**Hand-over after the visit: hollow-bore welding chuck**

The customer is a young firm that builds hollow headstocks for pipe welding. Two are already sold, so the first chucks must reach users without long-lead tooling. After that they expect 30 a year.

They need a large-bore, hand-tightened chuck that brings a pipe central by itself and turns with it under the torch.

- Grips 100 to 610 mm outside diameter. DN600 pipe to EN 10220 (610 mm) must pass right through.
- Carries 2,500 kg: half of a 5 tonne pipe whose far end lies on rollers. 0.1 to 2 rpm, one shift, ten years.
- Stays clamped with the key out and no supply connected.
- One fitter tightens it with the shop's 22 mm square key and a bar of up to 1.5 m, pulling no more than 350 N. Smallest to largest pipe in five minutes.
- Run-out at the grip under 1 mm.
- Spatter, grinding dust and little care. Welding current returns through the chuck.
- At most 300 mm in front of the slewing ring, nothing outside a 1,500 mm swing, and at most 450 kg with the ring, for their 500 kg hoist.

Fixed on their side: the slewing ring's turning outer ring has a 745.5 mm bore and eighteen M12 threads on a 785 mm circle. Its fixed ring narrows to 634 mm. The return brush presses forward on a 1,020 to 1,080 mm track, 48 mm in front of the ring's face. They supply brush, insulation and drive.

Our build cost should stay near 8,000 euros.

We are a jobbing workholding maker with lathes up to 350 mm swing, large and small mills, grinding and a welding bay. Outside we can call on foundries, forges, plate cutters, heat treaters, platers, and moulders of plastic and rubber.

**Design reasoning**

**What the pipe does to the grip**

The pipe's weight is 2,500 × 9.81 = 24.5 kN. With three equally stiff jaws, the one underneath takes two thirds of it, 16.4 kN, and half a turn later the same jaw loses as much. To keep every jaw on the pipe I need at least 3 × 16.4 = 49 kN of clamping in all. I aim for 80 kN, or 26.7 kN a jaw. The lowest jaw then carries 43 kN and the top one keeps 10 kN. At 2 rpm on one shift for ten years that swing comes about 2.4 million times, so tooth roots are a fatigue question.

**Getting three jaws to move together around a 610 mm hole**

Four independent jaws would be cheap, but the fitter would have to centre every pipe. Three jaws centre a round pipe if something couples them. I could put a short screw in each way, working on a half-thread in the jaw's back. It grips hard, but the three screws still need a geared ring to link them. A flat spiral on that ring moves the jaws directly and saves the screws and their gears. A power cylinder would need a supply, which the brief rules out. I take the scroll.

Its pitch is 15 mm. Near 385 mm radius the lead angle has a tangent of 15 / (2π × 385) = 0.006, far below any greased friction, so the chuck holds with the key out.

The key turns a 14-tooth pinion against 210 teeth on the scroll's back: 15 to 1, or 1 mm of jaw per key turn. From 100 to 610 mm each jaw travels 255 mm, so 255 turns, 4.3 minutes at 60 rpm. A ratio of 18 to 1 would ease the pull but take 306 turns, or 5.1 minutes. A second pinion opposite lets the fitter use whichever side he can reach.

At 450 N m the scroll sees at most 450 × 15 = 6.75 kN m. Way friction raises the push on the spiral to about 32 kN a jaw. At a friction of 0.13 the spiral then takes 3 × 32 × 0.385 × 0.136 = 5.0 kN m, and the rest goes into hub, pads and bushes. So 450 N m gives about 80 kN, an estimate still to be tested. On a 1.5 m bar that is a 300 N pull.

**Jaws that reach 260 mm into the hole**

On a 100 mm pipe the tip stands at 50 mm radius. The spiral lies beyond 345 mm, so the jaw has to be long: 365 mm puts its tail at 415 mm, inside the 900 mm face. Wide open, at 620 mm, the tails sweep 1,351 mm.

The work pushes at mid-height of the gripping face, 34 mm in front of the chuck face, and the teeth push back about 22 mm behind it. That tips the jaw with 43 kN × 56 mm = 2.4 kN m. On the smallest pipe only 102 mm of jaw lies in its way, so the couple is about 35 kN at each end. Bolted-on rails would put that lift on screws. I cut T-slots in the solid body instead, and 10 mm thick ribs hold the jaws down. At their roots they bend with about 145 MPa, notch left out, which calls for ductile iron and not grey. Whether ductile iron lasts isn't shown: the corner there is still drawn sharp and the load swings, so it needs a radius, with room for it at the jaw, and a fatigue sum. The other end presses on two hard strips that lie on top of the ribs and can be replaced. One is screwed on. The other sits on dowels and is trapped by the jaw.

A jaw wound too far would fall on the fitter, so each has a stop. At the 620 mm opening it would have to bear the full pull on the key, some 80 kN if one jaw met it first, too much for a screw. So it acts only after the spiral has let go. The spiral can push no gripping face beyond 362 mm radius. At 366 mm an M8 screw in the jaw's side meets the head of the M8 screw that holds the outer end of the screwed strip. By then 84 mm of the jaw is still in its way, and the tails sweep 1,462 mm. The stop bears the jaw's 8.4 kg and the blow of a slide of up to 28 mm, but never the key. The thread in the jaw is masked when it is case hardened.

The jaws are 16MnCr5, milled, case hardened and ground on grooves and gripping face. Their teeth are milled before hardening and stay unground. Each has 20 teeth, offset by 5 mm from jaw to jaw so that the spiral takes them in order. Three teeth of each bear over the whole range. Teeth and ridge have 1 mm root radii and 0.7 mm tip chamfers, which leaves 5.1 mm of flank in contact. Shared evenly, 43 kN bends a root with only about 140 MPa. But curved flanks touch over part of their width and the load is never even. I estimate about 1,070 MPa at the worst jaw root and 970 in the scroll, still to be tested.

**A scroll that never sees a furnace**

A forged, case-hardened ring of 850 mm would move in the quench and need its spiral ground afterwards. I doubt that this fits 8,000 euros. I flame cut the scroll from wear plate sold at 450 HB, mill gear and spiral in that state, and grind bore and faces. It runs on the body's hub with 0.3 mm play on diameter. The pinions push it forward onto six bronze pads. A 2 mm bronze washer and a rear ring keep it from behind, with 0.2 mm end play.

The gear is module 4. Module 5 with the same tooth counts would make the wheel 5 × 210 = 1,050 mm across, wider than the 900 mm face. At 450 N m the tooth force is 450 / 0.027 = 16.7 kN. I estimate about 470 MPa of tooth bending. It has yet to be compared with the root strength of the pinion's case-hardened 16MnCr5 and of the scroll's softer teeth, and to be tested. The pinion runs in a bought 16 × 22 × 20 sintered bush in the hub and a bronze bush in the rim. That outer seat is 68 mm, so the whole pinion comes out through it.

**Two castings, because the back must open**

One casting from jaws to slewing ring would save a joint, but the scroll has to enter from behind. So there is a body and a faceplate. At 30 a year, sand patterns pay and dies do not. Milling both from plate would turn most of the metal into chips. The lathe is too small, so the round faces are milled on the gantry machine, and register and spigots are ground.

The body centres in a 689 mm register, 6 mm deep, with six M16 screws. The pipe's moment there is 24.5 kN × 0.152 m = 3.7 kN m, about 4 kN on the worst screw, little against the 152 kN proof load of class 12.9. The faceplate is 1,100 mm across to give the brush its track, 18 mm thick at the rim and 66 mm at the hub. Eighteen M12 bolts hold it to the slewing ring. Its 620 mm bore is the narrowest point for the pipe.

There are no cables or hoses. Current goes through bare gripping faces, jaw grooves, ribs and strips, then the hub's bare seat and the track. Two nipples in the face grease the hub, and one in each boss greases a pinion. The open ways take dry film.

**Putting it together**

Inner bushes, dowels and strips go in first. With the body face down, pads, scroll, washer and rear ring follow. Then each pinion slides in along its axis, followed by its outer bush, retaining screw and cap. The key winds in jaws 1, 2 and 3, matched to their ways by dots. Then each gets its stop screw. The faceplate is bolted to the slewing ring and the chuck lifted into it. Jaws, strips, pinions and outer bushes are serviced in place. The scroll and the M12 bolts need the chuck off.

**Check against the brief**

- 100 to 610 mm grip: met. Pipe passage: met, 620 mm.
- 2,500 kg: missed until a roller stand can catch the pipe. The clamping is to be tested too. The sum gives 80 kN against 49 needed, but only about 55 kN at a friction of 0.17, so greasing is not optional. The crane must also carry the pipe during tightening. With the full load already in the jaws I estimate 33 to 70 kN, which may be too little. So before release a roller stand rated for 5,000 kg, twice the load because the pipe may drop onto it, and not yet drawn, must be added just under the pipe, close in front of the chuck, to catch it if the grip slackens. It takes floor space and has to be set for each pipe size, over 255 mm of height. Still to be worked out are its height, for which I need the customer's axis height above the floor, and the gap under the pipe, since twice the load covers only a drop of next to nothing.
- Ten years: to be tested. The tooth roots are close to their fatigue limits. Before release their life, and that of the ribs' corners, must be worked out for a jaw load swinging between 10 and 43 kN.
- Holds with key out, no supply: met.
- Pull: 300 N by calculation, to be tested with the clamping force. Range change: 4.3 minutes if the fitter keeps 60 rpm, which leaves 0.7 for setting the roller stand, to be tested.
- Run-out under 1 mm: to be tested. The gripping faces are ground as a set for it.
- Spatter and dust: to be tested. The ways are open, so the jaws wind right out for cleaning. For that alone a jaw's stop screw comes off, and the jaw is wound and lifted out at the top, as anywhere lower it could fall on the fitter. Whether the stop stands the blow of a sliding jaw is to be tested. A jaw that has reached its stop must be started on the spiral afresh, in its turn.
- Little care: not shown, since the grip depends on grease. How often to grease and clean must be worked out and agreed with the customer.
- Current return: path provided, to be tested.
- Length: met, 264 mm. Swing: met, 1,351 mm at the 620 mm opening and 1,462 mm with the jaws at their stops. Mass: about 390 kg with the ring, an estimate, to be weighed.
- Slewing ring and brush interfaces: met.
- No long-lead tooling: met, sand patterns only.
- 8,000 euros: not costed. That needs prices for castings, plate, heat treatment and bought parts, and our own machining hours.

design.py (build123d, millimetres) builds the pieces and their assembly, and ends with product, the parts list, where each made piece names the folder of its shop programs. Its other words: bodies: what moves as one, the first standing still; joins: how the copies of a body hold; joints: a tree, each at 0 in the pose drawn; loose: taken away before the rest moves; couples: gears, screws, belts and cables; order: each copy with the way it comes from, and how far; show: about six seconds of the product at work; stands: false if it is held, hung or bolted down; mounted: what a wall, door or bench holds; prop: only held or worked on; part_of: the larger machine; carries: the load of its use; yearly: how many are made in a year; spec: the ratings, loads, sizes and flows of such a product; tools: tool points with their payload.

FILE: design.py
"""Hollow-bore, self-centring three-jaw welding chuck on the faceplate of its headstock."""

from math import acos, cos, pi, radians, sin, sqrt, tan

from build123d import *


# Chuck coordinates: z along the bore, 0 at the black face and positive to the front; jaw 1 lies along +x.
CENTRE_HEIGHT = 550  # z = 0 is the lowest point of the faceplate; the headstock holds it clear of the shop floor
JAW_1_ANGLE = 108
WAYS = (0, 120, 240)
PINIONS = (90, 270)
EDGE = 1  # chamfer of outer edges and lead-ins
EDGE_BREAK = 0.4  # of the body's other edges that a hand meets: the step in the bore, the bosses, and the ways' mouths at the rim
REAM_STOCK, REAM_SHORT = 0.2, 0.6

# Body. Its round faces are milled and its spigot is ground, where a larger works would turn them on a vertical lathe
FACE_R, BORE_R, RIM_Z = 450, 312.5, -49
HUB_R, HUB_Z, HUB_LEAD = 345, -118, 1.5
HUB_END_R, HUB_END_Z = HUB_R - 0.5, -111  # the spigot for the faceplate, over which the scroll passes freely
RECESS_R, RECESS_Z = 318, -100  # the bore widens at its end, and lays bare a band of the faceplate
BORE_LINE_Z, BORE_LINE_W = -44, 0.8  # a fine vee groove round the bore
CAVITY_R, CAVITY_Z = 426, -17.8  # room for the scroll
BOSS_W, BOSS_Z = 116, -110
MAIN_R, MAIN_ANGLES = 330, [way + a for way in WAYS for a in (45, 75)]
MAIN_SINK = 17  # the heads lie just under the face
NIPPLE_R, NIPPLE_ANGLES, NIPPLE_SINK_D, NIPPLE_SINK = 338, (150, 330), 20, 14
NIPPLE_PITCH, NIPPLE_TAP, GREASE_DEPTH = 1, 8, 42
POCKET_D, POCKET_W, POCKET_Z, POCKET_DEEP = 40, 6, -32, 6  # grease pocket in the hub's journal
EYE_ANGLE, EYE_Z = 150, -25
EYE_SEAT_R, EYE_SEAT_D = 449.5, 34  # a spot face, on which the eye's collar bears all round

# Screws: thread -> pitch, clearance hole, counterbore, head across, key
SCREWS = {6: (1, 6.6, 11, 10, 5), 8: (1.25, 9, 14, 13, 6), 12: (1.75, 13.5, 20, 18, 10), 16: (2, 17.5, 26, 24, 14)}

# Ways: T-slots in the solid body. Their ribs guide the jaws sideways and hold them down against tipping
SLOT_W, SLOT_Z = 43, -26
RIB_IN, RIB_Z, RIB_CHAMFER = 14.5, -10, 0.5  # the chamfer clears the corner that the grinding wheel leaves in a jaw's groove
LEAD_L, LEAD_W = 5, 1  # lead-ins at the outer ends of the ribs and at the mouths of the jaws' grooves
DOT_D, DOT_DEEP, DOT_PITCH, WAY_DOTS_Z, JAW_DOTS_Z = 4, 2, 9, -38, 25  # one, two and three dots pair each jaw's tail with its way

# Strips: hard wear plates on top of the ribs, ground to set the play. The jaws only press them down, so their screws and dowels merely locate them
STRIP_IN, KEEPER_OUT, GUIDE_OUT, STRIP_TOP = 15.5, 47, 55, 6
STRIP_CHAMFER, GUIDE_SLOPE = 0.5, 4.5
KEEPER_SCREWS, KEEPER_SINK_D, KEEPER_TAP = [(325, 34)], 14, 13
STOP_AT = (438, 31)  # this screw holds the keeper strip's outer end, and its head stops a jaw that has left the spiral
SUNK_HEAD_D = 13.44  # ISO 10642, M6
DOWELS, DOWEL_D, DOWEL_L, DOWEL_UP, DOWEL_ROOM = [(327, -36), (437, -36)], 6, 16, 4, 0.3  # the jaw's groove keeps the guide strip on them
DOWEL_SLOT_W, DOWEL_SLOT_L = 6.05, 7  # the guide strip is pressed on the outer dowel; this slot takes the inner one, which the jaw always covers, at any scatter of their distance
MARKS, MARK_DEEP = (340, 425), 0.4  # two index lines across each strip

# Jaws: x = 0 is the front edge of the gripping face
BAR_D, BAR_FRONT, BAR_BACK = 145, 680, -370
GRIP_MIN, GRIP_MAX, LOADING_GAP = 100, 610, 5  # up to DN600 pipe to EN 10220; three teeth of each jaw bear over this range
JAW_L, JAW_W, JAW_TOP, JAW_BACK = 365, 42, 43, -18
BLOCK_L, BLOCK_TOP, STEP_R, JAW_CORNER = 92, 86, 5, 2
WAY_PLAY = 0.03  # at each face of a groove
GROOVE_FLOOR, GROOVE = RIB_IN - WAY_PLAY, (RIB_Z - WAY_PLAY, STRIP_TOP + WAY_PLAY)
BACK_TAPER = 0.15  # the gripping face falls back by this toward the rear, and lies flat on the work once clamping has tipped and bent the jaw
LIMITS, LIMIT_TOP = (MARKS[1] - GRIP_MAX / 2, MARKS[0] - GRIP_MIN / 2), 18  # lines on the sides that meet the strips' index lines at the ends of the range
SERRATIONS, SERRATION_D, SERRATION_DEEP = range(16, 80, 12), 6, 1
JAW_STOP, JAW_STOP_TAP = Plane((60, JAW_W / 2, 14), z_dir=(0, 1, 0)), 18  # seat of the jaw's own stop screw; it meets the other 3 mm beyond the spiral's reach, so that the key never loads them
TOOTH_W, TOOTH_Z, FIRST_TOOTH = 7.4, -25, (65, 70, 75)  # the jaws differ by a third of the pitch, so that the spiral takes them in their order
TOOTH_ROUND_R, TOOTH_HOLLOW_R = 345, 427  # they clear the smallest and the largest turn of the spiral; milled before hardening and not ground

# Scroll: cut to size from plate that is sold hardened to 45 HRC, so that no quench moves the spiral or the teeth
PITCH, RIDGE_W = 15, 7.2
ROOT_R, TIP_CHAMFER = 1, 0.7  # of the spiral's ridge and the jaws' teeth alike: round roots bear the load that swings once a turn, and the tips clear them
SPIRAL_FROM, SPIRAL_R, SPIRAL_ARCS = 240, 351.25, 28  # arcs of 60 degrees about the corners of a hexagon
SCROLL_R, SCROLL_BORE_R = 425, HUB_R + 0.15  # the full clamping force draws the ring in by this play between the jaws, and so centres it on the hub
RIDGE_Z, FLOOR_Z, LAND_Z = -18.5, -25.5, -46.9
LAND_R, RELIEF_Z, SKIRT_Z = 378, -37, -34.5
WEEP_TAP, WEEP_ANGLES = 14, range(30, 360, 60)  # grease passes from the spiral to the thrust washer; tapped M8 from behind, to lift the scroll by

# Thrust pads: the pinions push the scroll forward onto them, and one lies straight in front of each mesh
PAD_D, PAD_T, PAD_PLAY, PAD_R, PAD_ANGLES = 58, 5, 0.3, 392, range(30, 360, 60)
PAD_Z = RIDGE_Z + 0.1

# Straight bevel gears, 15 to 1
MODULE, PINION_TEETH, WHEEL_TEETH, PRESSURE_ANGLE, SHIFT = 4, 14, 210, 20, 0.3
FACE_WIDTH, BACKLASH = 30, 0.36
WHEEL_R, PINION_R = MODULE * WHEEL_TEETH / 2, MODULE * PINION_TEETH / 2
TOE_R = WHEEL_R - FACE_WIDTH
PINION_Z = -70
PINION_TIP, PINION_ROOT = PINION_R + MODULE * (1 + SHIFT), PINION_R - MODULE * (1.25 - SHIFT)
WHEEL_TIP, WHEEL_ROOT_R = PINION_R - MODULE * (1 - SHIFT), 1.5  # heights on the wheel count from the pinion's axis
WHEEL_VEE = PINION_R + SHIFT * MODULE + (pi * MODULE + BACKLASH) / 4 / tan(radians(PRESSURE_ANGLE))  # where the flanks of a gap would meet

# Pinion and its bushes: z is the distance from the bore axis. Both seats of a pinion are bored in line, in one set-up
PILOT_D, PILOT_FROM, SHANK_D, SHANK_FROM, SHANK_FILLET = 16, 326, 22, 345.1, 3
COLLAR_D, COLLAR_TO, JOURNAL_D, PINION_END, TOE_LEAD = 48, 425.9, 42, 448.5, 2
JOURNAL_PLAY, PILOT_PLAY = 0.08, 0.08
SOCKET, SOCKET_DEEP, SOCKET_PILOT, SOCKET_DRILL = 22.1, 25, 22.5, 28  # for the 22 mm square of a chuck key
INNER_BUSH_D, INNER_BUSH_L, INNER_BUSH_TO, INNER_SEAT, PRESS = 22, 20, 344.8, 21, 0.04  # ISO 2795, 16 x 22 x 20
OUTER_BUSH_D, SEAT_PLAY = 68, 0.08  # pinion and bush come out through this seat once the retaining screw is backed out
BUSH_FLANGE_D, BUSH_FLANGE_FROM, BUSH_FLANGE_PLAY = 72, 445.5, 0.4
RETAINER_AT, RETAINER_L, RETAINER_SEAT_D, RETAINER_SEAT = (438, -20.5), 50, 8.4, 18  # the screw bottoms square in a pocket of the bush, and pins it
FEED_AT, FEED_D, FEED_GROOVE_W, FEED_GROOVE_D = 436, 4, 3, 45  # a nipple in the side of each boss greases the journal through the bush
JET_R, JET_D = 28, 2  # and the teeth, through a branch of that hole

# Pinion caps, rear ring and thrust washer
CAP_FROM, CAP_CORNER = 347, 10
GEAR_ROOM_W, GEAR_ROOM_FROM, GEAR_ROOM_Z, GEAR_ROOM_CORNER = 74, 384, -104.5, 8
SHANK_ROOM_W, SHANK_ROOM_Z = 26, -83
CAP_SCREWS, CAP_SINK = [(404, 47.5), (404, -47.5)], 15
RING_R, RING_BORE_R, RING_T, RING_GAP = 447, HUB_R + 0.4, 9.6, 0.5  # 10 mm plate, ground flat toward the scroll
RING_SCREW_R, RING_ANGLES, RING_TAP = 435, range(15, 360, 30), 13
WASHER_T = 2  # it keeps the scroll from behind, and its thickness sets the end play, 0.2

# Faceplate
PLATE_R, PLATE_BORE_R, PLATE_Z, PLATE_RIM_Z = 550, 310, -112, -130
BORE_LEAD, BORE_LEAD_ANGLE = 4, 30  # leads the end of a pipe in
TRACK_R, TRACK_STEP = 500, 4  # the back of the rim is a bare, machined track for the headstock's welding return brush
PLATE_WEB_Z, PLATE_HUB_R, PLATE_HUB_Z, PLATE_FILLET = -138, 405, -178, 10
NOSE_R, NOSE_Z = 317, -203  # carries the bore on into the slewing ring
CHANNEL_R, CHANNEL_Z, CHANNEL_DRAFT, CHANNEL_FILLET = 364, -150, 1.5, 3  # cast between nose and mounting face
REGISTER_R, PLATE_CHAMFER = HUB_END_R + 0.03, 2
PLATE_HOLE_D, PLATE_HOLE_ANGLE, PLATE_HOLE_Z = 8, 266, -183

# Slewing ring VLA 20 0744 and the faces that mate with it
MOUNT_R, MOUNT_ANGLES, MOUNT_SINK, SLEW_TAP = 785 / 2, range(0, 360, 20), 13, 20
SLEW_D, SLEW_MODULE, SLEW_TEETH, SLEW_H, SLEW_RING_H = 838.1, 6, 138, 56, 44.5
SLEW_GEAR_BORE, SLEW_FIXED_D, SLEW_FIXED_BORE = 745.5, 742.5, 705
FLANGE_BORE, FLANGE_T, FLANGE_CIRCLE, FLANGE_HOLES, FLANGE_HOLE_D = 634, 12, 662, 16, 18
SPIGOT_R, SPIGOT_Z = SLEW_GEAR_BORE / 2 - 0.03, PLATE_HUB_Z - 4  # centres the faceplate in the toothed ring

DOWN, UP = (Align.CENTER, Align.CENTER, Align.MAX), (Align.CENTER, Align.CENTER, Align.MIN)


def polar(r, angle):
    return r * cos(radians(angle)), r * sin(radians(angle))


def turned(point, angle):
    x, y = point
    return x * cos(radians(angle)) - y * sin(radians(angle)), x * sin(radians(angle)) + y * cos(radians(angle))


def facing(z, way=1, at=(0, 0)):
    """A plane across the bore axis that looks to the front (1) or to the back (-1)."""
    return Plane((*at, z), x_dir=(1, 0, 0), z_dir=(0, 0, way))


def radial(angle, r, z):
    """A plane that looks outward along a radius; its y is the bore axis."""
    return Plane((*polar(r, angle), z), x_dir=(*polar(1, angle + 90), 0), z_dir=(*polar(1, angle), 0))


def holes(points, z, way=1):
    return Locations([facing(z, way, p) for p in points])


def tapped(d, depth, drilled=None, pitch=None):
    """A blind thread at each current location, in a tap hole that is 3 pitches deeper."""
    pitch = pitch or SCREWS[d][0]
    Cylinder(d / 2, depth, align=DOWN, mode=Mode.SUBTRACT)
    Cylinder((d - pitch) / 2, drilled or depth + 3 * pitch, align=DOWN, mode=Mode.SUBTRACT)


def reamed(d, depth):
    """A blind, reamed hole at each current location, with the end of its drilled hole under it."""
    Cylinder(d / 2, depth, align=DOWN, mode=Mode.SUBTRACT)
    Cylinder((d - REAM_STOCK) / 2, depth + REAM_SHORT, align=DOWN, mode=Mode.SUBTRACT)


def each(points, angles):
    return [turned(p, a) for a in angles for p in points]


def circle_of(r, angles):
    return [polar(r, a) for a in angles]


def section(points):
    with BuildSketch(Plane.XZ) as sketch:
        Polygon(*points, align=None)
    return sketch.sketch


def band(r0, r1, y0, y1):
    """The part of a ring that lies along +x between two parallels."""
    with BuildSketch() as sketch:
        Circle(r1)
        Circle(r0, mode=Mode.SUBTRACT)
        with Locations((r1, (y0 + y1) / 2)):
            Rectangle(2 * r1, y1 - y0, mode=Mode.INTERSECT)
    return sketch.sketch


def dots(number):
    """Where the dots of that jaw or way lie, across it."""
    return [(k - (number - 1) / 2) * DOT_PITCH for k in range(number)]


def boss_side(angle):
    """The seat of a boss's grease nipple; it looks along the rim."""
    return Plane((*turned((FEED_AT, BOSS_W / 2), angle), PINION_Z), x_dir=(*polar(1, angle), 0), z_dir=(*polar(1, angle + 90), 0))


def make_body():
    with BuildPart() as body:
        revolve(section([(BORE_R + EDGE, 0), (FACE_R - EDGE, 0), (FACE_R, -EDGE), (FACE_R, RIM_Z), (CAVITY_R, RIM_Z), (CAVITY_R, CAVITY_Z), (HUB_R, CAVITY_Z), (HUB_R, HUB_END_Z),
                         (HUB_END_R, HUB_END_Z), (HUB_END_R, HUB_Z + HUB_LEAD), (HUB_END_R - HUB_LEAD, HUB_Z), (RECESS_R, HUB_Z), (RECESS_R, RECESS_Z),
                         (BORE_R + EDGE_BREAK, RECESS_Z), (BORE_R, RECESS_Z + EDGE_BREAK), (BORE_R, -EDGE)]), Axis.Z)
        with BuildSketch(Plane.XZ):
            with Locations((BORE_R, BORE_LINE_Z)):
                Rectangle(BORE_LINE_W / sqrt(2), BORE_LINE_W / sqrt(2), rotation=45)
        revolve(axis=Axis.Z, mode=Mode.SUBTRACT)
        # Pinion bosses, each with one closed seat in line with that of the inner bush in the hub
        boss = band(CAVITY_R, FACE_R, -BOSS_W / 2, BOSS_W / 2)
        with BuildSketch(facing(BOSS_Z)):
            for angle in PINIONS:
                add(boss, rotation=angle)
        extrude(amount=RIM_Z - BOSS_Z)
        chamfer(body.edges().filter_by_position(Axis.Z, BOSS_Z, BOSS_Z), EDGE_BREAK)
        with Locations([radial(a, FACE_R, PINION_Z) for a in PINIONS]):
            CounterBoreHole(OUTER_BUSH_D / 2, (BUSH_FLANGE_D + BUSH_FLANGE_PLAY) / 2, FACE_R - BUSH_FLANGE_FROM, FACE_R - WHEEL_R)
        with Locations([radial(a, BUSH_FLANGE_FROM, PINION_Z) for a in PINIONS]):
            Cone(OUTER_BUSH_D / 2, (OUTER_BUSH_D + EDGE) / 2, EDGE / 2, align=DOWN, mode=Mode.SUBTRACT)
        with Locations([radial(a, HUB_R, PINION_Z) for a in PINIONS]):
            Cylinder(INNER_BUSH_D / 2, INNER_SEAT, align=DOWN, mode=Mode.SUBTRACT)
        with Locations([boss_side(a) for a in PINIONS]):
            tapped(8, NIPPLE_TAP, BOSS_W / 2, NIPPLE_PITCH)
        with holes(circle_of(PAD_R, PAD_ANGLES), PAD_Z + PAD_T):
            Cylinder((PAD_D + PAD_PLAY) / 2, PAD_T, align=DOWN, mode=Mode.SUBTRACT)
        # Jaw ways: the throat between the ribs, flared at the rim, and the room under them
        side = [(FACE_R / 2, RIB_IN), (FACE_R - LEAD_L, RIB_IN), (FACE_R, RIB_IN + LEAD_W)]
        with BuildSketch():
            with PolarLocations(0, len(WAYS)):
                Polygon(*[(x, -y) for x, y in side], *side[::-1], align=None)
        extrude(amount=RIB_Z, mode=Mode.SUBTRACT)
        wall = [(SLOT_W / 2, SLOT_Z), (SLOT_W / 2, RIB_Z), (RIB_IN + RIB_CHAMFER, RIB_Z), (RIB_IN, RIB_Z + RIB_CHAMFER)]
        with BuildSketch(*[radial(way, FACE_R, 0) for way in WAYS]):
            Polygon(*wall, *[(-y, z) for y, z in wall[::-1]], align=None)
        extrude(amount=-FACE_R / 2, mode=Mode.SUBTRACT)
        with Locations([radial(way, FACE_R, WAY_DOTS_Z).location * Pos(y, 0) for n, way in enumerate(WAYS, 1) for y in dots(n)]):
            Cylinder(DOT_D / 2, DOT_DEEP, align=DOWN, mode=Mode.SUBTRACT)
        with holes(each(KEEPER_SCREWS, WAYS), 0):
            tapped(6, KEEPER_TAP)
        with holes(each([STOP_AT], WAYS), 0):
            tapped(8, KEEPER_TAP)
        with holes(each(DOWELS, WAYS), 0):
            reamed(DOWEL_D, DOWEL_L - DOWEL_UP)
        # Main screws and grease nipples, both sunk under the face
        with holes(circle_of(MAIN_R, MAIN_ANGLES), 0):
            CounterBoreHole(SCREWS[16][1] / 2, SCREWS[16][2] / 2, MAIN_SINK, -HUB_Z)
            Cone(SCREWS[16][2] / 2, SCREWS[16][2] / 2 + EDGE, EDGE, align=DOWN, mode=Mode.SUBTRACT)
        with holes(circle_of(NIPPLE_R, NIPPLE_ANGLES), 0):
            tapped(8, NIPPLE_SINK + NIPPLE_TAP, GREASE_DEPTH, NIPPLE_PITCH)
            Cylinder(NIPPLE_SINK_D / 2, NIPPLE_SINK, align=DOWN, mode=Mode.SUBTRACT)
            Cone(NIPPLE_SINK_D / 2, NIPPLE_SINK_D / 2 + EDGE, EDGE, align=DOWN, mode=Mode.SUBTRACT)
        with holes(circle_of(HUB_R + POCKET_D / 2 - POCKET_DEEP, NIPPLE_ANGLES), POCKET_Z):
            Cylinder(POCKET_D / 2, POCKET_W, mode=Mode.SUBTRACT)
        # Threads for the retaining screws and the rear ring, and the seat and thread of the lifting eye
        with holes(each([RETAINER_AT], PINIONS), 0):
            Cylinder(8 / 2, -RIM_Z, align=DOWN, mode=Mode.SUBTRACT)
        with holes(circle_of(RING_SCREW_R, RING_ANGLES), RIM_Z, -1):
            tapped(8, RING_TAP)
        with Locations(radial(EYE_ANGLE, FACE_R, EYE_Z)):
            CounterBoreHole(12 / 2, EYE_SEAT_D / 2, FACE_R - EYE_SEAT_R, FACE_R - CAVITY_R + EDGE)
    return body.part


def channel():
    """The faceplate's back from the spigot's end to the nose's."""
    return [(CHANNEL_R, SPIGOT_Z), (CHANNEL_R - CHANNEL_DRAFT, CHANNEL_Z), (NOSE_R + CHANNEL_DRAFT, CHANNEL_Z), (NOSE_R, NOSE_Z)]


def make_faceplate():
    with BuildPart() as plate:
        with BuildSketch(Plane.XZ) as outline:
            Polygon((PLATE_BORE_R + BORE_LEAD, HUB_Z), (REGISTER_R, HUB_Z), (REGISTER_R, PLATE_Z - EDGE), (REGISTER_R + EDGE, PLATE_Z), (PLATE_R - EDGE, PLATE_Z), (PLATE_R, PLATE_Z - EDGE),
                    (PLATE_R, PLATE_RIM_Z + PLATE_CHAMFER), (PLATE_R - PLATE_CHAMFER, PLATE_RIM_Z), (TRACK_R, PLATE_RIM_Z), (TRACK_R, PLATE_RIM_Z - TRACK_STEP), (PLATE_HUB_R + EDGE, PLATE_WEB_Z),
                    (PLATE_HUB_R, PLATE_HUB_Z), (SPIGOT_R, PLATE_HUB_Z), (SPIGOT_R, SPIGOT_Z + EDGE), (SPIGOT_R - EDGE, SPIGOT_Z), *channel(), (PLATE_BORE_R + PLATE_CHAMFER, NOSE_Z),
                    (PLATE_BORE_R, NOSE_Z + PLATE_CHAMFER), (PLATE_BORE_R, HUB_Z - BORE_LEAD / tan(radians(BORE_LEAD_ANGLE))), align=None)
            chamfer([outline.vertices().sort_by_distance(corner)[0] for corner in ((TRACK_R, PLATE_RIM_Z - TRACK_STEP), (PLATE_HUB_R, PLATE_HUB_Z))], EDGE)
            fillet(outline.vertices().sort_by_distance((PLATE_HUB_R + EDGE, PLATE_WEB_Z))[0], PLATE_FILLET)
            fillet([outline.vertices().sort_by_distance(corner)[0] for corner in channel()[1:3]], CHANNEL_FILLET)
        revolve(axis=Axis.Z)
        with holes(circle_of(MOUNT_R, MOUNT_ANGLES), PLATE_Z):
            CounterBoreHole(SCREWS[12][1] / 2, SCREWS[12][2] / 2, MOUNT_SINK, PLATE_Z - PLATE_HUB_Z)
        with holes(circle_of(MAIN_R, MAIN_ANGLES), HUB_Z):
            Hole(16 / 2, HUB_Z - CHANNEL_Z + EDGE)
        # A small radial hole through the nose
        with Locations(radial(PLATE_HOLE_ANGLE, PLATE_BORE_R - EDGE, PLATE_HOLE_Z)):
            Cylinder(PLATE_HOLE_D / 2, MAIN_R - PLATE_BORE_R, align=UP, mode=Mode.SUBTRACT)
    return plate.part


def spiral(offset=0, arcs=range(SPIRAL_ARCS)):
    """Centre, radius and first angle of each arc of the spiral's middle line, or of a line beside it."""
    return [(polar(PITCH / 6, a + 120), SPIRAL_R + k * PITCH / 6 + offset, a) for k in arcs for a in [SPIRAL_FROM + 60 * k]]


def on_arc(arc, angle):
    (x, y), r, first = arc
    dx, dy = polar(r, first + angle)
    return x + dx, y + dy


def weep_holes():
    """In the middle of the spiral's first groove."""
    arcs = spiral(PITCH / 2)
    return [on_arc(arcs[(a - SPIRAL_FROM) % 360 // 60], 30) for a in WEEP_ANGLES]


def make_scroll():
    toe = TOE_R / WHEEL_R
    with BuildPart() as scroll:
        revolve(section([(SCROLL_BORE_R, FLOOR_Z), (SCROLL_R, FLOOR_Z), (SCROLL_R, SKIRT_Z), (WHEEL_R, SKIRT_Z), (WHEEL_R, PINION_Z + WHEEL_TIP), (TOE_R, PINION_Z + WHEEL_TIP * toe),
                         (TOE_R, RELIEF_Z), (LAND_R, RELIEF_Z), (LAND_R, LAND_Z), (SCROLL_BORE_R + EDGE, LAND_Z), (SCROLL_BORE_R, LAND_Z + EDGE)]), Axis.Z)
        # The spiral ridge; its round ends catch the first tooth of a jaw that is wound in
        inner, outer = spiral(-RIDGE_W / 2), spiral(RIDGE_W / 2)
        with BuildSketch(facing(FLOOR_Z)):
            with BuildLine():
                for arc in inner + outer:
                    ThreePointArc(on_arc(arc, 0), on_arc(arc, 30), on_arc(arc, 60))
                TangentArc(on_arc(inner[0], 0), on_arc(outer[0], 0), tangent=polar(1, inner[0][2] - 90))
                TangentArc(on_arc(inner[-1], 60), on_arc(outer[-1], 60), tangent=polar(1, inner[-1][2] + 150))
            make_face()
        extrude(amount=RIDGE_Z - FLOOR_Z, dir=(0, 0, 1))
        fillet(scroll.edges(Select.LAST).filter_by_position(Axis.Z, FLOOR_Z, FLOOR_Z), ROOT_R)
        chamfer(scroll.edges().group_by(Axis.Z)[-1], TIP_CHAMFER)
        # Lead-in of the bore, which trims the root where the ridge starts
        revolve(section([(SCROLL_BORE_R, FLOOR_Z - EDGE), (SCROLL_BORE_R + EDGE, FLOOR_Z), (SCROLL_BORE_R + EDGE, RIDGE_Z), (SCROLL_BORE_R, RIDGE_Z)]), Axis.Z, mode=Mode.SUBTRACT)
        with holes(weep_holes(), LAND_Z, -1):
            tapped(8, WEEP_TAP, RIDGE_Z - LAND_Z)
        # Bevel teeth: both flanks of a gap run to the point where the two axes meet
        depth, root_line = WHEEL_VEE - WHEEL_TIP + EDGE, Vector(WHEEL_R, 0, WHEEL_VEE)
        with BuildPart(mode=Mode.PRIVATE) as gap:
            with BuildSketch(Plane(root_line + (0, 0, PINION_Z), x_dir=(0, 1, 0), z_dir=root_line)) as vee:
                Polygon((0, 0), *[(side * depth * tan(radians(PRESSURE_ANGLE)), -depth) for side in (-1, 1)], align=None)
                fillet(vee.vertices().sort_by(Axis.Y)[-1], WHEEL_ROOT_R)
            extrude(amount=-FACE_WIDTH - 3 * EDGE)
        with PolarLocations(0, WHEEL_TEETH, PINIONS[0]):
            add(gap.part, mode=Mode.SUBTRACT)
    return scroll.part


def pinion_flank(steps=6):
    """One side of a tooth gap at the heel, from the base circle to past the tip: (across, along the gap's middle)."""
    angle = radians(PRESSURE_ANGLE)
    base = PINION_R * cos(angle)
    thick = pi * MODULE / 2 + 2 * SHIFT * MODULE * tan(angle) - BACKLASH / 2
    start = pi / PINION_TEETH - thick / (2 * PINION_R) - (tan(angle) - angle)
    rolls = [tan(acos(base / (PINION_TIP + EDGE))) * k / steps for k in range(steps + 1)]
    return [(base * (sin(start + t) - t * cos(start + t)), base * (cos(start + t) + t * sin(start + t))) for t in rolls]


def pinion_profile():
    """The turned blank, (radius, distance from the bore axis) from the pilot's end to the socket's."""
    pilot, journal, lead = (PILOT_D - PILOT_PLAY) / 2, (JOURNAL_D - JOURNAL_PLAY) / 2, EDGE / 2
    toe = PINION_TIP * (TOE_R + TOE_LEAD) / WHEEL_R
    return [(pilot - lead, PILOT_FROM), (pilot, PILOT_FROM + lead), (pilot, SHANK_FROM), (SHANK_D / 2, SHANK_FROM), (SHANK_D / 2, TOE_R), (toe - TOE_LEAD, TOE_R), (toe, TOE_R + TOE_LEAD), (PINION_TIP, WHEEL_R),
            (COLLAR_D / 2, WHEEL_R), (COLLAR_D / 2, COLLAR_TO), (journal, COLLAR_TO), (journal, PINION_END - EDGE), (journal - EDGE, PINION_END)]


def make_pinion():
    flank = pinion_flank()
    with BuildPart() as pinion:
        with BuildSketch(Plane.XZ) as outline:
            Polygon((0, PILOT_FROM), *pinion_profile(), (0, PINION_END), align=None)
            fillet(outline.vertices().sort_by_distance((SHANK_D / 2, TOE_R))[0], SHANK_FILLET)
        revolve(axis=Axis.Z)
        with BuildPart(mode=Mode.PRIVATE) as gap:
            for z in (TOE_R - EDGE, WHEEL_R + EDGE):
                right, left = ([(side * x * z / WHEEL_R, y * z / WHEEL_R) for x, y in flank] for side in (1, -1))
                with BuildSketch(facing(z)):
                    with BuildLine():
                        Spline(right)
                        Spline(left)
                        Line(left[-1], right[-1])
                        ThreePointArc(left[0], (0, PINION_ROOT * z / WHEEL_R), right[0])
                    make_face()
            loft(ruled=True)
        with PolarLocations(0, PINION_TEETH, 180 / PINION_TEETH):
            add(gap.part, mode=Mode.SUBTRACT)
        with Locations(facing(PINION_END)):
            Box(SOCKET, SOCKET, SOCKET_DEEP, align=DOWN, mode=Mode.SUBTRACT)
            Cylinder(SOCKET_PILOT / 2, SOCKET_DRILL, align=DOWN, mode=Mode.SUBTRACT)
    return pinion.part


def make_outer_bush():
    with BuildPart() as bush:
        with Locations(facing(PINION_END)):
            Cylinder((OUTER_BUSH_D - SEAT_PLAY) / 2, PINION_END - CAVITY_R, align=DOWN)
            Cylinder(BUSH_FLANGE_D / 2, PINION_END - BUSH_FLANGE_FROM, align=DOWN)
            Hole(JOURNAL_D / 2)
        rims = bush.edges().filter_by(GeomType.CIRCLE).group_by(Axis.Z)
        chamfer(rims[0] + rims[-1], EDGE / 2)
        with Locations(Plane((RETAINER_AT[1], RETAINER_SEAT, RETAINER_AT[0]), z_dir=(0, 1, 0))):
            Cylinder(RETAINER_SEAT_D / 2, OUTER_BUSH_D / 2, align=UP, mode=Mode.SUBTRACT)
        # Grease ways: a groove round the journal, the hole that feeds it, and the branch to the teeth
        with Locations(facing(FEED_AT)):
            Cylinder(FEED_GROOVE_D / 2, FEED_GROOVE_W, mode=Mode.SUBTRACT)
            Cylinder(FEED_D / 2, OUTER_BUSH_D, rotation=(0, 90, 0), align=UP, mode=Mode.SUBTRACT)
        with holes([(JET_R, 0)], FEED_AT):
            Cylinder(JET_D / 2, FEED_AT - CAVITY_R, align=DOWN, mode=Mode.SUBTRACT)
    return bush.part


def make_thrust_pad():
    with BuildPart() as pad:
        Cylinder(PAD_D / 2, PAD_T, align=UP)
        chamfer(pad.edges().filter_by(GeomType.CIRCLE), EDGE / 2)
    return pad.part


def cap_outline():
    with BuildSketch() as outline:
        with Locations((CAP_FROM, 0)):
            RectangleRounded(2 * (CAVITY_R - CAP_FROM), BOSS_W, CAP_CORNER, align=(Align.MIN, Align.CENTER))
        Circle(CAVITY_R - RING_GAP, mode=Mode.INTERSECT)
    return outline.sketch


def make_pinion_cap():
    """A hood on the rear ring, between hub and boss, that keeps grease in and spatter out."""
    with BuildPart() as cap:
        with BuildSketch(facing(BOSS_Z)):
            add(cap_outline())
        extrude(amount=RIM_Z - RING_T - BOSS_Z)
        chamfer(cap.edges().group_by(Axis.Z)[0], EDGE)
        with BuildSketch(facing(GEAR_ROOM_Z)):
            with Locations((GEAR_ROOM_FROM, 0)):
                RectangleRounded(FACE_R - GEAR_ROOM_FROM, GEAR_ROOM_W, GEAR_ROOM_CORNER, align=(Align.MIN, Align.CENTER))
        extrude(amount=-GEAR_ROOM_Z, mode=Mode.SUBTRACT)
        with Locations((GEAR_ROOM_FROM, 0, SHANK_ROOM_Z)):
            Box(2 * (GEAR_ROOM_FROM - CAP_FROM + EDGE), SHANK_ROOM_W, -SHANK_ROOM_Z, align=UP, mode=Mode.SUBTRACT)
        with holes(CAP_SCREWS, BOSS_Z, -1):
            CounterBoreHole(SCREWS[8][1] / 2, SCREWS[8][2] / 2, CAP_SINK)
    return cap.part


def rear_ring_outline():
    notch = band(CAVITY_R - RING_GAP, FACE_R, -BOSS_W / 2 - RING_GAP, BOSS_W / 2 + RING_GAP)
    with BuildSketch() as outline:
        Circle(RING_R)
        Circle(RING_BORE_R, mode=Mode.SUBTRACT)
        for angle in PINIONS:
            add(notch, rotation=angle, mode=Mode.SUBTRACT)
        with PolarLocations(GEAR_ROOM_FROM, len(PINIONS), PINIONS[0]):
            RectangleRounded(FACE_R, GEAR_ROOM_W, GEAR_ROOM_CORNER, align=(Align.MIN, Align.CENTER), mode=Mode.SUBTRACT)
        with Locations(circle_of(RING_SCREW_R, RING_ANGLES)):
            Circle(SCREWS[8][1] / 2, mode=Mode.SUBTRACT)
    return outline.sketch


def make_rear_ring():
    with BuildPart() as ring:
        extrude(rear_ring_outline(), RING_T)
        with holes(each(CAP_SCREWS, PINIONS), RING_T):
            Hole(8 / 2)
    return ring.part


def make_thrust_washer():
    with BuildPart() as washer:
        Cylinder(LAND_R, WASHER_T, align=UP)
        Hole(RING_BORE_R)
    return washer.part


def index_lines(y):
    with BuildPart() as marks:
        with BuildSketch(Plane.XZ.offset(-y)):
            with Locations([(x, STRIP_TOP) for x in MARKS]):
                Rectangle(MARK_DEEP * sqrt(2), MARK_DEEP * sqrt(2), rotation=45)
        extrude(amount=GUIDE_OUT, both=True)
    return marks.part


def make_keeper_strip():
    with BuildPart() as strip:
        extrude(band(BORE_R, FACE_R, STRIP_IN, KEEPER_OUT), STRIP_TOP)
        chamfer(strip.edges().group_by(Axis.Z)[-1], STRIP_CHAMFER)
        with holes(KEEPER_SCREWS, STRIP_TOP):
            CounterSinkHole(SCREWS[6][1] / 2, KEEPER_SINK_D / 2, counter_sink_angle=90)
        with holes([STOP_AT], STRIP_TOP):
            Hole(SCREWS[8][1] / 2)
        add(index_lines(STRIP_IN), mode=Mode.SUBTRACT)
    return strip.part


def make_guide_strip():
    with BuildPart() as strip:
        extrude(band(BORE_R, FACE_R, -GUIDE_OUT, -STRIP_IN), STRIP_TOP)
        chamfer(strip.edges().group_by(Axis.Z)[-1], STRIP_CHAMFER)
        # The outer edge slopes down toward the face
        with BuildSketch(Plane.YZ):
            Polygon((-GUIDE_OUT, STRIP_TOP - GUIDE_SLOPE), (-GUIDE_OUT + GUIDE_SLOPE, STRIP_TOP), (-GUIDE_OUT, STRIP_TOP), align=None)
        extrude(amount=FACE_R, dir=(1, 0, 0), mode=Mode.SUBTRACT)
        inner, outer = DOWELS
        with holes([outer], 0, -1):
            reamed(DOWEL_D, DOWEL_UP + DOWEL_ROOM)
        with BuildSketch(facing(0, at=inner)):
            SlotOverall(DOWEL_SLOT_L, DOWEL_SLOT_W)
        extrude(amount=DOWEL_UP + DOWEL_ROOM, mode=Mode.SUBTRACT)
        add(index_lines(-STRIP_IN), mode=Mode.SUBTRACT)
    return strip.part


def jaw_teeth(number):
    return [FIRST_TOOTH[number - 1] + k * PITCH for k in range((JAW_L - FIRST_TOOTH[number - 1] - 5) // PITCH + 1)]


def jaw_outline():
    with BuildSketch() as outline:
        Polygon((BACK_TAPER, JAW_BACK), (JAW_L, JAW_BACK), (JAW_L, JAW_TOP), (BLOCK_L, JAW_TOP), (BLOCK_L, BLOCK_TOP), (0, BLOCK_TOP), align=None)
        fillet(outline.vertices().sort_by_distance((BLOCK_L, JAW_TOP))[0], STEP_R)
        fillet([outline.vertices().sort_by_distance(corner)[0] for corner in ((BLOCK_L, BLOCK_TOP), (JAW_L, JAW_TOP))], JAW_CORNER)
    return outline.sketch


def make_jaw(number):
    with BuildPart() as jaw:
        with BuildSketch(Plane.XZ):
            add(jaw_outline())
        extrude(amount=JAW_W / 2, both=True)
        chamfer([e for e in jaw.edges() if abs(e.center().Y) > JAW_W / 2 - EDGE and e.center().X > EDGE and e.center().Z > JAW_BACK + EDGE], EDGE)
        # Curved teeth; their centres lie beside the jaw's middle by the spiral's lead over 2 pi
        with BuildSketch(facing(JAW_BACK), mode=Mode.PRIVATE) as tooth:
            Rectangle(PITCH, JAW_W)
            with Locations((TOOTH_W / 2 - TOOTH_ROUND_R, PITCH / 2 / pi)):
                Circle(TOOTH_ROUND_R, mode=Mode.INTERSECT)
            with Locations((-TOOTH_W / 2 - TOOTH_HOLLOW_R, PITCH / 2 / pi)):
                Circle(TOOTH_HOLLOW_R, mode=Mode.SUBTRACT)
        with BuildSketch(facing(JAW_BACK)):
            with Locations([(x, 0) for x in jaw_teeth(number)]):
                add(tooth.sketch_local)
        extrude(amount=TOOTH_Z - JAW_BACK)
        fillet(jaw.edges().filter_by(GeomType.CIRCLE).filter_by_position(Axis.Z, JAW_BACK, JAW_BACK), ROOT_R)
        chamfer(jaw.edges().filter_by(GeomType.CIRCLE).group_by(Axis.Z)[0], TIP_CHAMFER)
        # A groove along each side for rib and strip, flared at the nose, and serrations across the gripping face
        low, high = GROOVE
        with BuildSketch(Plane.XZ.offset(GROOVE_FLOOR), Plane.XZ.offset(-JAW_W / 2)):
            Polygon((0, low - LEAD_W), (LEAD_L, low), (JAW_L, low), (JAW_L, high), (LEAD_L, high), (0, high + LEAD_W), align=None)
        extrude(amount=JAW_W / 2 - GROOVE_FLOOR, mode=Mode.SUBTRACT)
        with Locations([(SERRATION_DEEP - SERRATION_D / 2, 0, z) for z in SERRATIONS]):
            Cylinder(SERRATION_D / 2, JAW_W, rotation=(90, 0, 0), mode=Mode.SUBTRACT)
        # Limit lines on both sides, and the jaw's dots on its tail
        with BuildSketch(facing(STRIP_TOP)):
            with Locations([(x, side * JAW_W / 2) for x in LIMITS for side in (1, -1)]):
                Rectangle(MARK_DEEP * sqrt(2), MARK_DEEP * sqrt(2), rotation=45)
        extrude(amount=LIMIT_TOP - STRIP_TOP, mode=Mode.SUBTRACT)
        with Locations([radial(0, JAW_L, JAW_DOTS_Z).location * Pos(y, 0) for y in dots(number)]):
            Cylinder(DOT_D / 2, DOT_DEEP, align=DOWN, mode=Mode.SUBTRACT)
        with Locations(JAW_STOP):
            tapped(8, JAW_STOP_TAP)
    return jaw.part


def make_jaw_1():
    return make_jaw(1)


def make_jaw_2():
    return make_jaw(2)


def make_jaw_3():
    return make_jaw(3)


def make_sample_bar():
    with BuildPart() as bar:
        Cylinder(BAR_D / 2, BAR_FRONT - BAR_BACK, align=UP)
    return bar.part


# Bought parts
def hex_socket(z, across, depth):
    with BuildPart() as socket:
        with BuildSketch(facing(z)):
            RegularPolygon(across / 2, 6, major_radius=False)
        extrude(amount=-depth)
    return socket.part


def make_cap_screw(d, length):
    _, _, _, head, key = SCREWS[d]
    with BuildPart() as screw:
        revolve(section([(0, -length), (d / 2 - 0.6, -length), (d / 2, 0.6 - length), (d / 2, 0), (head / 2, 0), (head / 2, 0.9 * d), (head / 2 - 0.09 * d, d), (0, d)]), Axis.Z)
        add(hex_socket(d, key, 0.55 * d), mode=Mode.SUBTRACT)
    return screw.part


def make_sunk_screw(length):
    with BuildPart() as screw:  # ISO 10642, M6
        revolve(section([(0, -length), (2.4, -length), (3, 0.6 - length), (3, 3 - SUNK_HEAD_D / 2), (SUNK_HEAD_D / 2, 0), (0, 0)]), Axis.Z)
        add(hex_socket(0, 4, 2.5), mode=Mode.SUBTRACT)
    return screw.part


def make_dowel():
    with BuildPart() as dowel:
        Cylinder(DOWEL_D / 2, DOWEL_L, align=UP)
        chamfer(dowel.edges().filter_by(GeomType.CIRCLE), DOWEL_D / 10)
    return dowel.part


def make_inner_bush():
    with BuildPart() as bush:
        with Locations(facing(INNER_BUSH_TO)):
            Cylinder((INNER_BUSH_D + PRESS) / 2, INNER_BUSH_L, align=DOWN)
            Hole(PILOT_D / 2)
        chamfer(bush.edges().filter_by(GeomType.CIRCLE), EDGE / 2)
    return bush.part


def make_set_screw(length):
    with BuildPart() as screw:
        Cylinder(8 / 2, length, align=DOWN)
        add(hex_socket(0, 4, 5), mode=Mode.SUBTRACT)
    return screw.part


def make_grease_nipple():
    with BuildPart() as nipple:  # DIN 71412 A, M8 x 1
        revolve(section([(0, -5.5), (4, -5.5), (4, 0), (2.9, 3), (2.4, 5.5), (3.25, 7.5), (3.25, 8.3), (2, 10), (0, 10)]), Axis.Z)
        with BuildSketch():
            RegularPolygon(9 / 2, 6, major_radius=False)
        extrude(amount=3)
    return nipple.part


def make_lifting_eye():
    with BuildPart() as eye:  # M12: collar 30 by 14, eye 30 by 54, 64 high
        revolve(section([(0, 0), (15, 0), (15, 14), (9, 20), (0, 20)]), Axis.Z)
        with Locations(Location((0, 0, 37), (90, 0, 0))):
            Torus(21, 6)
        Cylinder(12 / 2, 20.5, align=DOWN)
    return eye.part


def make_slewing_gear_ring():
    pitch = SLEW_MODULE * SLEW_TEETH / 2
    with BuildPart() as ring:  # straight-sided teeth
        with BuildSketch():
            Circle(pitch - 1.25 * SLEW_MODULE)
            with PolarLocations(pitch - 0.15 * SLEW_MODULE, SLEW_TEETH):
                Trapezoid(2.5 * SLEW_MODULE, 2.3 * SLEW_MODULE, 90 - PRESSURE_ANGLE, rotation=-90)
            Circle(SLEW_D / 2, mode=Mode.INTERSECT)
            Circle(SLEW_GEAR_BORE / 2, mode=Mode.SUBTRACT)
        extrude(amount=-SLEW_RING_H)
        with holes(circle_of(MOUNT_R, MOUNT_ANGLES), 0):
            tapped(12, SLEW_TAP)
    return ring.part


def make_slewing_fixed_ring():
    with BuildPart() as ring:
        revolve(section([(FLANGE_BORE / 2, 0), (SLEW_FIXED_D / 2, 0), (SLEW_FIXED_D / 2, SLEW_RING_H), (SLEW_FIXED_BORE / 2, SLEW_RING_H), (SLEW_FIXED_BORE / 2, FLANGE_T),
                         (FLANGE_BORE / 2, FLANGE_T)]), Axis.Z)
        with BuildSketch(facing(SLEW_RING_H)):  # the lip of its seal
            Circle(SLEW_GEAR_BORE / 2 - 0.05)
            Circle(SLEW_FIXED_BORE / 2, mode=Mode.SUBTRACT)
        extrude(amount=-2)
        with PolarLocations(FLANGE_CIRCLE / 2, FLANGE_HOLES):
            Hole(FLANGE_HOLE_D / 2)  # for the headstock's own M16 bolts
    return ring.part


CHUCK = Pos(0, 0, CENTRE_HEIGHT) * Rot(90, 0, 0) * Rot(0, 0, JAW_1_ANGLE)


def places(points, z, way=1):
    return [CHUCK * facing(z, way, p).location for p in points]


def outward(angle):
    return [round(v, 6) for v in (CHUCK * radial(angle, 0, 0).location).z_axis.direction]


def spot(r, angle, z):
    return [round(v, 4) for v in (CHUCK * Pos(*polar(r, angle), z)).position]

if __name__ == "__main__":
    keeper, guide, cap, pinion, inner_bush, outer_bush = make_keeper_strip(), make_guide_strip(), make_pinion_cap(), make_pinion(), make_inner_bush(), make_outer_bush()
    main_screw, mounting_bolt, cap_screw, ring_screw = make_cap_screw(16, 130), make_cap_screw(12, 70), make_cap_screw(8, 45), make_cap_screw(8, 20)
    keeper_screw, stop_screw, dowel, pad = make_sunk_screw(16), make_cap_screw(8, 16), make_dowel(), make_thrust_pad()
    retainer, nipple = make_set_screw(RETAINER_L), make_grease_nipple()
    ways = [CHUCK * Rot(0, 0, a) for a in WAYS]
    pinions = [CHUCK * radial(a, 0, PINION_Z).location for a in PINIONS]
    assembly = Compound(children=[
        CHUCK * Pos(0, 0, PLATE_HUB_Z - SLEW_H) * make_slewing_fixed_ring(),  # Slewing fixed ring-1
        CHUCK * Pos(0, 0, PLATE_HUB_Z) * make_slewing_gear_ring(),  # Slewing gear ring-1
        CHUCK * make_faceplate(),  # Faceplate-1
        *[p * mounting_bolt for p in places(circle_of(MOUNT_R, MOUNT_ANGLES), PLATE_Z - MOUNT_SINK)],  # Mounting bolt
        CHUCK * make_body(),  # Body-1
        *[p * main_screw for p in places(circle_of(MAIN_R, MAIN_ANGLES), -MAIN_SINK)],  # Main screw
        *[p * keeper for p in ways],  # Keeper strip
        *[p * keeper_screw for p in places(each(KEEPER_SCREWS, WAYS), STRIP_TOP - (KEEPER_SINK_D - SUNK_HEAD_D) / 2)],  # Keeper screw
        *[p * guide for p in ways],  # Guide strip
        *[p * dowel for p in places(each(DOWELS, WAYS), DOWEL_UP - DOWEL_L)],  # Dowel
        ways[0] * Pos(BAR_D / 2, 0, 0) * make_jaw_1(),  # Jaw 1-1
        ways[1] * Pos(BAR_D / 2, 0, 0) * make_jaw_2(),  # Jaw 2-1
        ways[2] * Pos(BAR_D / 2, 0, 0) * make_jaw_3(),  # Jaw 3-1
        *[p * stop_screw for p in places(each([STOP_AT], WAYS), STRIP_TOP)],  # Stop screw
        *[p * Pos(BAR_D / 2, 0, 0) * JAW_STOP.location * stop_screw for p in ways],  # Stop screw
        *[p * pad for p in places(circle_of(PAD_R, PAD_ANGLES), PAD_Z)],  # Thrust pad
        CHUCK * make_scroll(),  # Scroll-1
        CHUCK * Pos(0, 0, RIM_Z) * make_thrust_washer(),  # Thrust washer-1
        CHUCK * Pos(0, 0, RIM_Z - RING_T) * make_rear_ring(),  # Rear ring-1
        *[p * ring_screw for p in places(circle_of(RING_SCREW_R, RING_ANGLES), RIM_Z - RING_T, -1)],  # Ring screw
        *[p * pinion for p in pinions],  # Pinion
        *[p * inner_bush for p in pinions],  # Inner bush
        *[p * outer_bush for p in pinions],  # Outer bush
        *[CHUCK * Rot(0, 0, a) * cap for a in PINIONS],  # Pinion cap
        *[p * cap_screw for p in places(each(CAP_SCREWS, PINIONS), BOSS_Z + CAP_SINK, -1)],  # Cap screw
        *[p * retainer for p in places(each([RETAINER_AT], PINIONS), PINION_Z + RETAINER_SEAT + RETAINER_L)],  # Retaining screw
        *[p * nipple for p in places(circle_of(NIPPLE_R, NIPPLE_ANGLES), -NIPPLE_SINK)],  # Grease nipple
        *[CHUCK * boss_side(a).location * nipple for a in PINIONS],  # Grease nipple
        CHUCK * radial(EYE_ANGLE, EYE_SEAT_R, EYE_Z).location * make_lifting_eye(),  # Lifting eye-1
        CHUCK * Pos(0, 0, BAR_BACK) * make_sample_bar(),  # Sample bar-1
    ])


def copies(name, count):
    return [f"{name}-{k + 1}" for k in range(count)]


def made(name, material, finish, **more):
    return {name: {"folder": name.lower().replace(" ", "_"), "material": material, "finish": finish, **more}}


FRONT, BACK = [0, -1, 0], [0, 1, 0]
OPENING, CLOSING = (GRIP_MAX - BAR_D) / 2 + LOADING_GAP, (GRIP_MIN - BAR_D) / 2
KEY_TURN = 360 * WHEEL_TEETH / PINION_TEETH / PITCH  # degrees of the key for 1 mm of each jaw
PAYLOAD = 2500  # kg: half of a 5 tonne pipe whose far end lies on rollers
CLAMPING, KEY_TORQUE = 80000, 450  # N on all three jaws for N m at the key, with a friction of 0.13 in bushes, journal, pads, spiral and ways
SWING = 2 / 3 * 9.81 * PAYLOAD  # 16.4 kN: once a turn the load adds this to each jaw's 26.7 kN, and takes it off; 10.3 kN stay on the top jaw
SLEWING_RING = "slewing ring VLA 20 0744 with outside teeth, 634 x 838 x 56, module 6"  # a part of the headstock

product = {
    "name": "Hollow-bore three-jaw welding chuck",
    "yearly": 30,
    "pieces": {
        **made("Body", "ductile iron", "#232325 paint", inside="steel"),
        **made("Faceplate", "cast iron", "steel"),
        **made("Scroll", "wear steel 450 HB", "steel"),
        **made("Jaw 1", "case-hardening steel 16MnCr5", "blackened steel"),
        **made("Jaw 2", "case-hardening steel 16MnCr5", "blackened steel"),
        **made("Jaw 3", "case-hardening steel 16MnCr5", "blackened steel"),
        **made("Keeper strip", "alloy steel 42CrMo4", "steel"),
        **made("Guide strip", "alloy steel 42CrMo4", "steel"),
        **made("Pinion", "case-hardening steel 16MnCr5", "steel"),
        **made("Outer bush", "phosphor bronze", "bronze"),
        **made("Pinion cap", "structural steel S355", "blackened steel"),
        **made("Rear ring", "structural steel S355", "blackened steel"),
        **made("Thrust washer", "phosphor bronze", "bronze"),
        **made("Thrust pad", "phosphor bronze", "bronze"),
        "Inner bush": {"bought": f"oil-filled sintered bush ISO 2795 {PILOT_D} x {INNER_BUSH_D} x {INNER_BUSH_L}", "material": "sintered bronze", "finish": "bronze", "grams": 24},
        "Sample bar": {"bought": f"round steel bar {BAR_D} x {BAR_FRONT - BAR_BACK}", "material": "mild steel S235", "finish": "#b9805f paint", "grams": 136000, "prop": True},  # its colour is rust
        "Slewing fixed ring": {"bought": SLEWING_RING, "material": "alloy steel 42CrMo4", "finish": "#5a3436 paint", "grams": 21500},
        "Slewing gear ring": {"bought": SLEWING_RING, "material": "alloy steel 42CrMo4", "finish": "blackened steel", "grams": 33000,
                              "threads": [{"male": False, "d": 12, "pitch": 1.75, "from": [x, y, 0], "to": [x, y, -SLEW_TAP]} for x, y in circle_of(MOUNT_R, MOUNT_ANGLES)]},
        # All cap screws are of class 12.9
        "Mounting bolt": {"bought": "ISO4762 M12x70", "finish": "blackened steel"},
        "Main screw": {"bought": "ISO4762 M16x130", "finish": "blackened steel"},
        "Keeper screw": {"bought": "ISO10642 M6x16", "finish": "steel"},
        "Stop screw": {"bought": "ISO4762 M8x16", "finish": "blackened steel"},  # three in the keeper strips, three in the jaws
        "Dowel": {"bought": f"ISO2338 {DOWEL_D}x{DOWEL_L}"},
        "Ring screw": {"bought": "ISO4762 M8x20", "finish": "blackened steel"},
        "Cap screw": {"bought": "ISO4762 M8x45", "finish": "blackened steel"},
        "Retaining screw": {"bought": f"ISO4026 M8x{RETAINER_L}"},  # set with thread locker
        "Grease nipple": {"bought": "grease nipple DIN 71412 A M8x1", "material": "steel", "finish": "zinc steel", "grams": 4,
                          "threads": [{"male": True, "d": 8, "pitch": NIPPLE_PITCH, "from": [0, 0, 0], "to": [0, 0, -5.5]}]},
        "Lifting eye": {"bought": "collar eye bolt M12, grade 8, 750 kg", "material": "alloy steel 42CrMo4", "finish": "zinc steel", "grams": 220,  # for the chuck with its faceplate and slewing ring
                        "threads": [{"male": True, "d": 12, "pitch": 1.75, "from": [0, 0, 0], "to": [0, 0, -20.5]}]},
    },
    "bodies": {
        "headstock": ["Slewing fixed ring-1"],
        # The thrust washer floats between scroll and rear ring
        "chuck": ["Slewing gear ring-1", "Faceplate-1", "Body-1", "Rear ring-1", "Thrust washer-1", "Lifting eye-1", *copies("Mounting bolt", len(MOUNT_ANGLES)), *copies("Main screw", 6),
                  *copies("Keeper strip", 3), *copies("Keeper screw", 3), *copies("Stop screw", 3), *copies("Guide strip", 3), *copies("Dowel", 6), *copies("Thrust pad", len(PAD_ANGLES)),
                  *copies("Ring screw", 12), *copies("Inner bush", 2), *copies("Outer bush", 2), *copies("Pinion cap", 2), *copies("Cap screw", 4), *copies("Retaining screw", 2), *copies("Grease nipple", 4)],
        "scroll": ["Scroll-1"],
        "pinion 1": ["Pinion-1"],
        "pinion 2": ["Pinion-2"],
        **{f"jaw {n}": [f"Jaw {n}-1", f"Stop screw-{n + 3}"] for n in (1, 2, 3)},
        "work": ["Sample bar-1"],
    },
    "joins": [*([copy, "Body-1", "press"] for copy in copies("Inner bush", 2) + copies("Dowel", 6)),
              *([strip, dowel, "press"] for strip, dowel in zip(copies("Guide strip", 3), copies("Dowel", 6)[1::2]))],
    "joints": [
        # The headstock's own motor and pinion turn and hold the spindle, and are left out
        {"name": "spindle", "type": "hinge", "on": "headstock", "moves": "chuck", "at": spot(0, 0, PLATE_HUB_Z - SLEW_H / 2), "axis": FRONT},
        # A loose 22 mm square key, not drawn, turns either pinion. The limit lines mark the rated range; well past it a jaw leaves the spiral and meets its stop, and for cleaning it comes right out once its stop screw is off
        {"name": "key", "type": "hinge", "on": "chuck", "moves": "pinion 1", "at": spot(WHEEL_R, PINIONS[0], PINION_Z), "axis": outward(PINIONS[0]), "range": [CLOSING * KEY_TURN, OPENING * KEY_TURN]},
        {"name": "scroll", "type": "hinge", "on": "chuck", "moves": "scroll", "at": spot(0, 0, SKIRT_Z), "axis": FRONT},
        {"name": "second pinion", "type": "hinge", "on": "chuck", "moves": "pinion 2", "at": spot(WHEEL_R, PINIONS[1], PINION_Z), "axis": outward(PINIONS[1])},
        *({"name": f"jaw {n}", "type": "slide", "on": "chuck", "moves": f"jaw {n}", "at": spot(SPIRAL_R, way, 0), "axis": outward(way), "range": [CLOSING, OPENING]}
          for n, way in enumerate(WAYS, 1)),
        # The bar is clamped by the jaws; it slides only when they are open, and roller stands then carry it
        {"name": "work", "type": "slide", "on": "chuck", "moves": "work", "at": spot(0, 0, JAW_TOP), "axis": FRONT, "range": [0, 520], "loose": True},
    ],
    "couples": [
        {"follows": "scroll", "drive": "key", "ratio": -PINION_TEETH / WHEEL_TEETH, "between": ["Scroll-1", "Pinion-1"]},
        {"follows": "second pinion", "drive": "scroll", "ratio": -WHEEL_TEETH / PINION_TEETH, "between": ["Pinion-2", "Scroll-1"]},
        *({"follows": f"jaw {n}", "drive": "scroll", "ratio": -PITCH / 360, "between": [f"Jaw {n}-1", "Scroll-1"]} for n in (1, 2, 3)),
    ],
    "order": [
        {"put": ["Slewing fixed ring-1", "Slewing gear ring-1"]},
        {"put": ["Faceplate-1"], "from": FRONT, "travel": 80},
        {"put": copies("Mounting bolt", len(MOUNT_ANGLES)), "from": FRONT, "travel": 100},
        {"group": "chuck", "steps": [
            {"put": ["Body-1"]},
            *({"put": [f"Inner bush-{n}"], "from": outward(a), "travel": 140} for n, a in enumerate(PINIONS, 1)),
            {"put": copies("Dowel", 6), "from": FRONT, "travel": 30},
            {"put": copies("Guide strip", 3), "from": FRONT, "travel": 30},
            {"put": copies("Keeper strip", 3), "from": FRONT, "travel": 30},
            {"put": copies("Keeper screw", 3), "from": FRONT, "travel": 40},
            {"put": copies("Stop screw", 3), "from": FRONT, "travel": 40},
            {"put": copies("Thrust pad", len(PAD_ANGLES)), "from": BACK, "travel": 120},
            {"put": ["Scroll-1"], "from": BACK, "travel": 120},
            {"put": ["Thrust washer-1"], "from": BACK, "travel": 90},
            {"put": ["Rear ring-1"], "from": BACK, "travel": 90},
            {"put": copies("Ring screw", 12), "from": BACK, "travel": 90},
            *(step for n, a in enumerate(PINIONS, 1) for step in (
                {"put": [f"Pinion-{n}"], "from": outward(a), "travel": 140},
                {"put": [f"Outer bush-{n}"], "from": outward(a), "travel": 40},
                {"put": [f"Grease nipple-{n + 2}"], "from": outward(a + 90), "travel": 20})),
            {"put": copies("Retaining screw", 2), "from": FRONT, "travel": 60},
            {"put": copies("Pinion cap", 2), "from": BACK, "travel": 70},
            {"put": copies("Cap screw", 4), "from": BACK, "travel": 80},
            {"put": copies("Grease nipple", 2), "from": FRONT, "travel": 40},
            {"put": ["Lifting eye-1"], "from": outward(EYE_ANGLE), "travel": 40},
            # The key turns the scroll, whose outer end takes the jaws one after the other and winds them in
            *({"put": [f"Jaw {n}-1"], "from": outward(way), "travel": 400} for n, way in enumerate(WAYS, 1)),
            *({"put": [f"Stop screw-{n + 3}"], "from": outward(way + 90), "travel": 40} for n, way in enumerate(WAYS, 1)),
        ]},
        {"put": ["@chuck"], "from": FRONT, "travel": 100},
        {"put": copies("Main screw", 6), "from": FRONT, "travel": 170},
        {"put": ["Sample bar-1"], "from": FRONT, "travel": 520},  # the jaws are opened for it and closed again
    ],
    "show": [
        {"move": {"spindle": 120}, "seconds": 1.5},
        {"move": {"key": 10 * KEY_TURN}, "seconds": 0.5},
        {"move": {"work": 520}, "seconds": 0.7},
        {"move": {"key": OPENING * KEY_TURN}, "seconds": 1.2},
        {"move": {"key": 10 * KEY_TURN}, "seconds": 1.2},
        {"move": {"work": 0}, "seconds": 0.7},
        {"move": {"key": 0}, "seconds": 0.5},
        {"move": {"spindle": 360}, "seconds": 2},
    ],
    # No drives, cables or boards. The welding current passes the jaws' bare gripping faces and grooves, which clamping keeps pressed on the bare ribs and strips,
    # then the bare seat of the hub, and leaves by the faceplate's track. The brush, and the insulation that keeps it out of the slewing ring, are the headstock's
    "tools": [{"on": "Body-1", "at": spot(0, 0, JAW_TOP), "payload_kg": PAYLOAD}],
    "carries": [{"on": ["Jaw 2-1", "Jaw 3-1"], "newtons": 9.81 * PAYLOAD}],
    "spec": {
        "grams": 390000,
        "size": [2 * PLATE_R, BAR_FRONT - BAR_BACK, 2 * PLATE_R],
        "work": [{"drive": "key", "by": "arm", "out": "jaw 1", "travel": OPENING - CLOSING, "newtons": CLAMPING / len(WAYS)}],
        "loads": [{"joint": "key", "newton_metres": KEY_TORQUE},
                  {"on": "Jaw 2-1", "newtons": CLAMPING / len(WAYS) + SWING, "way": outward(WAYS[1]), "at": spot(BAR_D / 2, WAYS[1], (JAW_BACK + BLOCK_TOP) / 2)}],
    },
    "stands": False,
    "mounted": ["Slewing fixed ring-1"],
    "part_of": "hollow welding headstock",
}
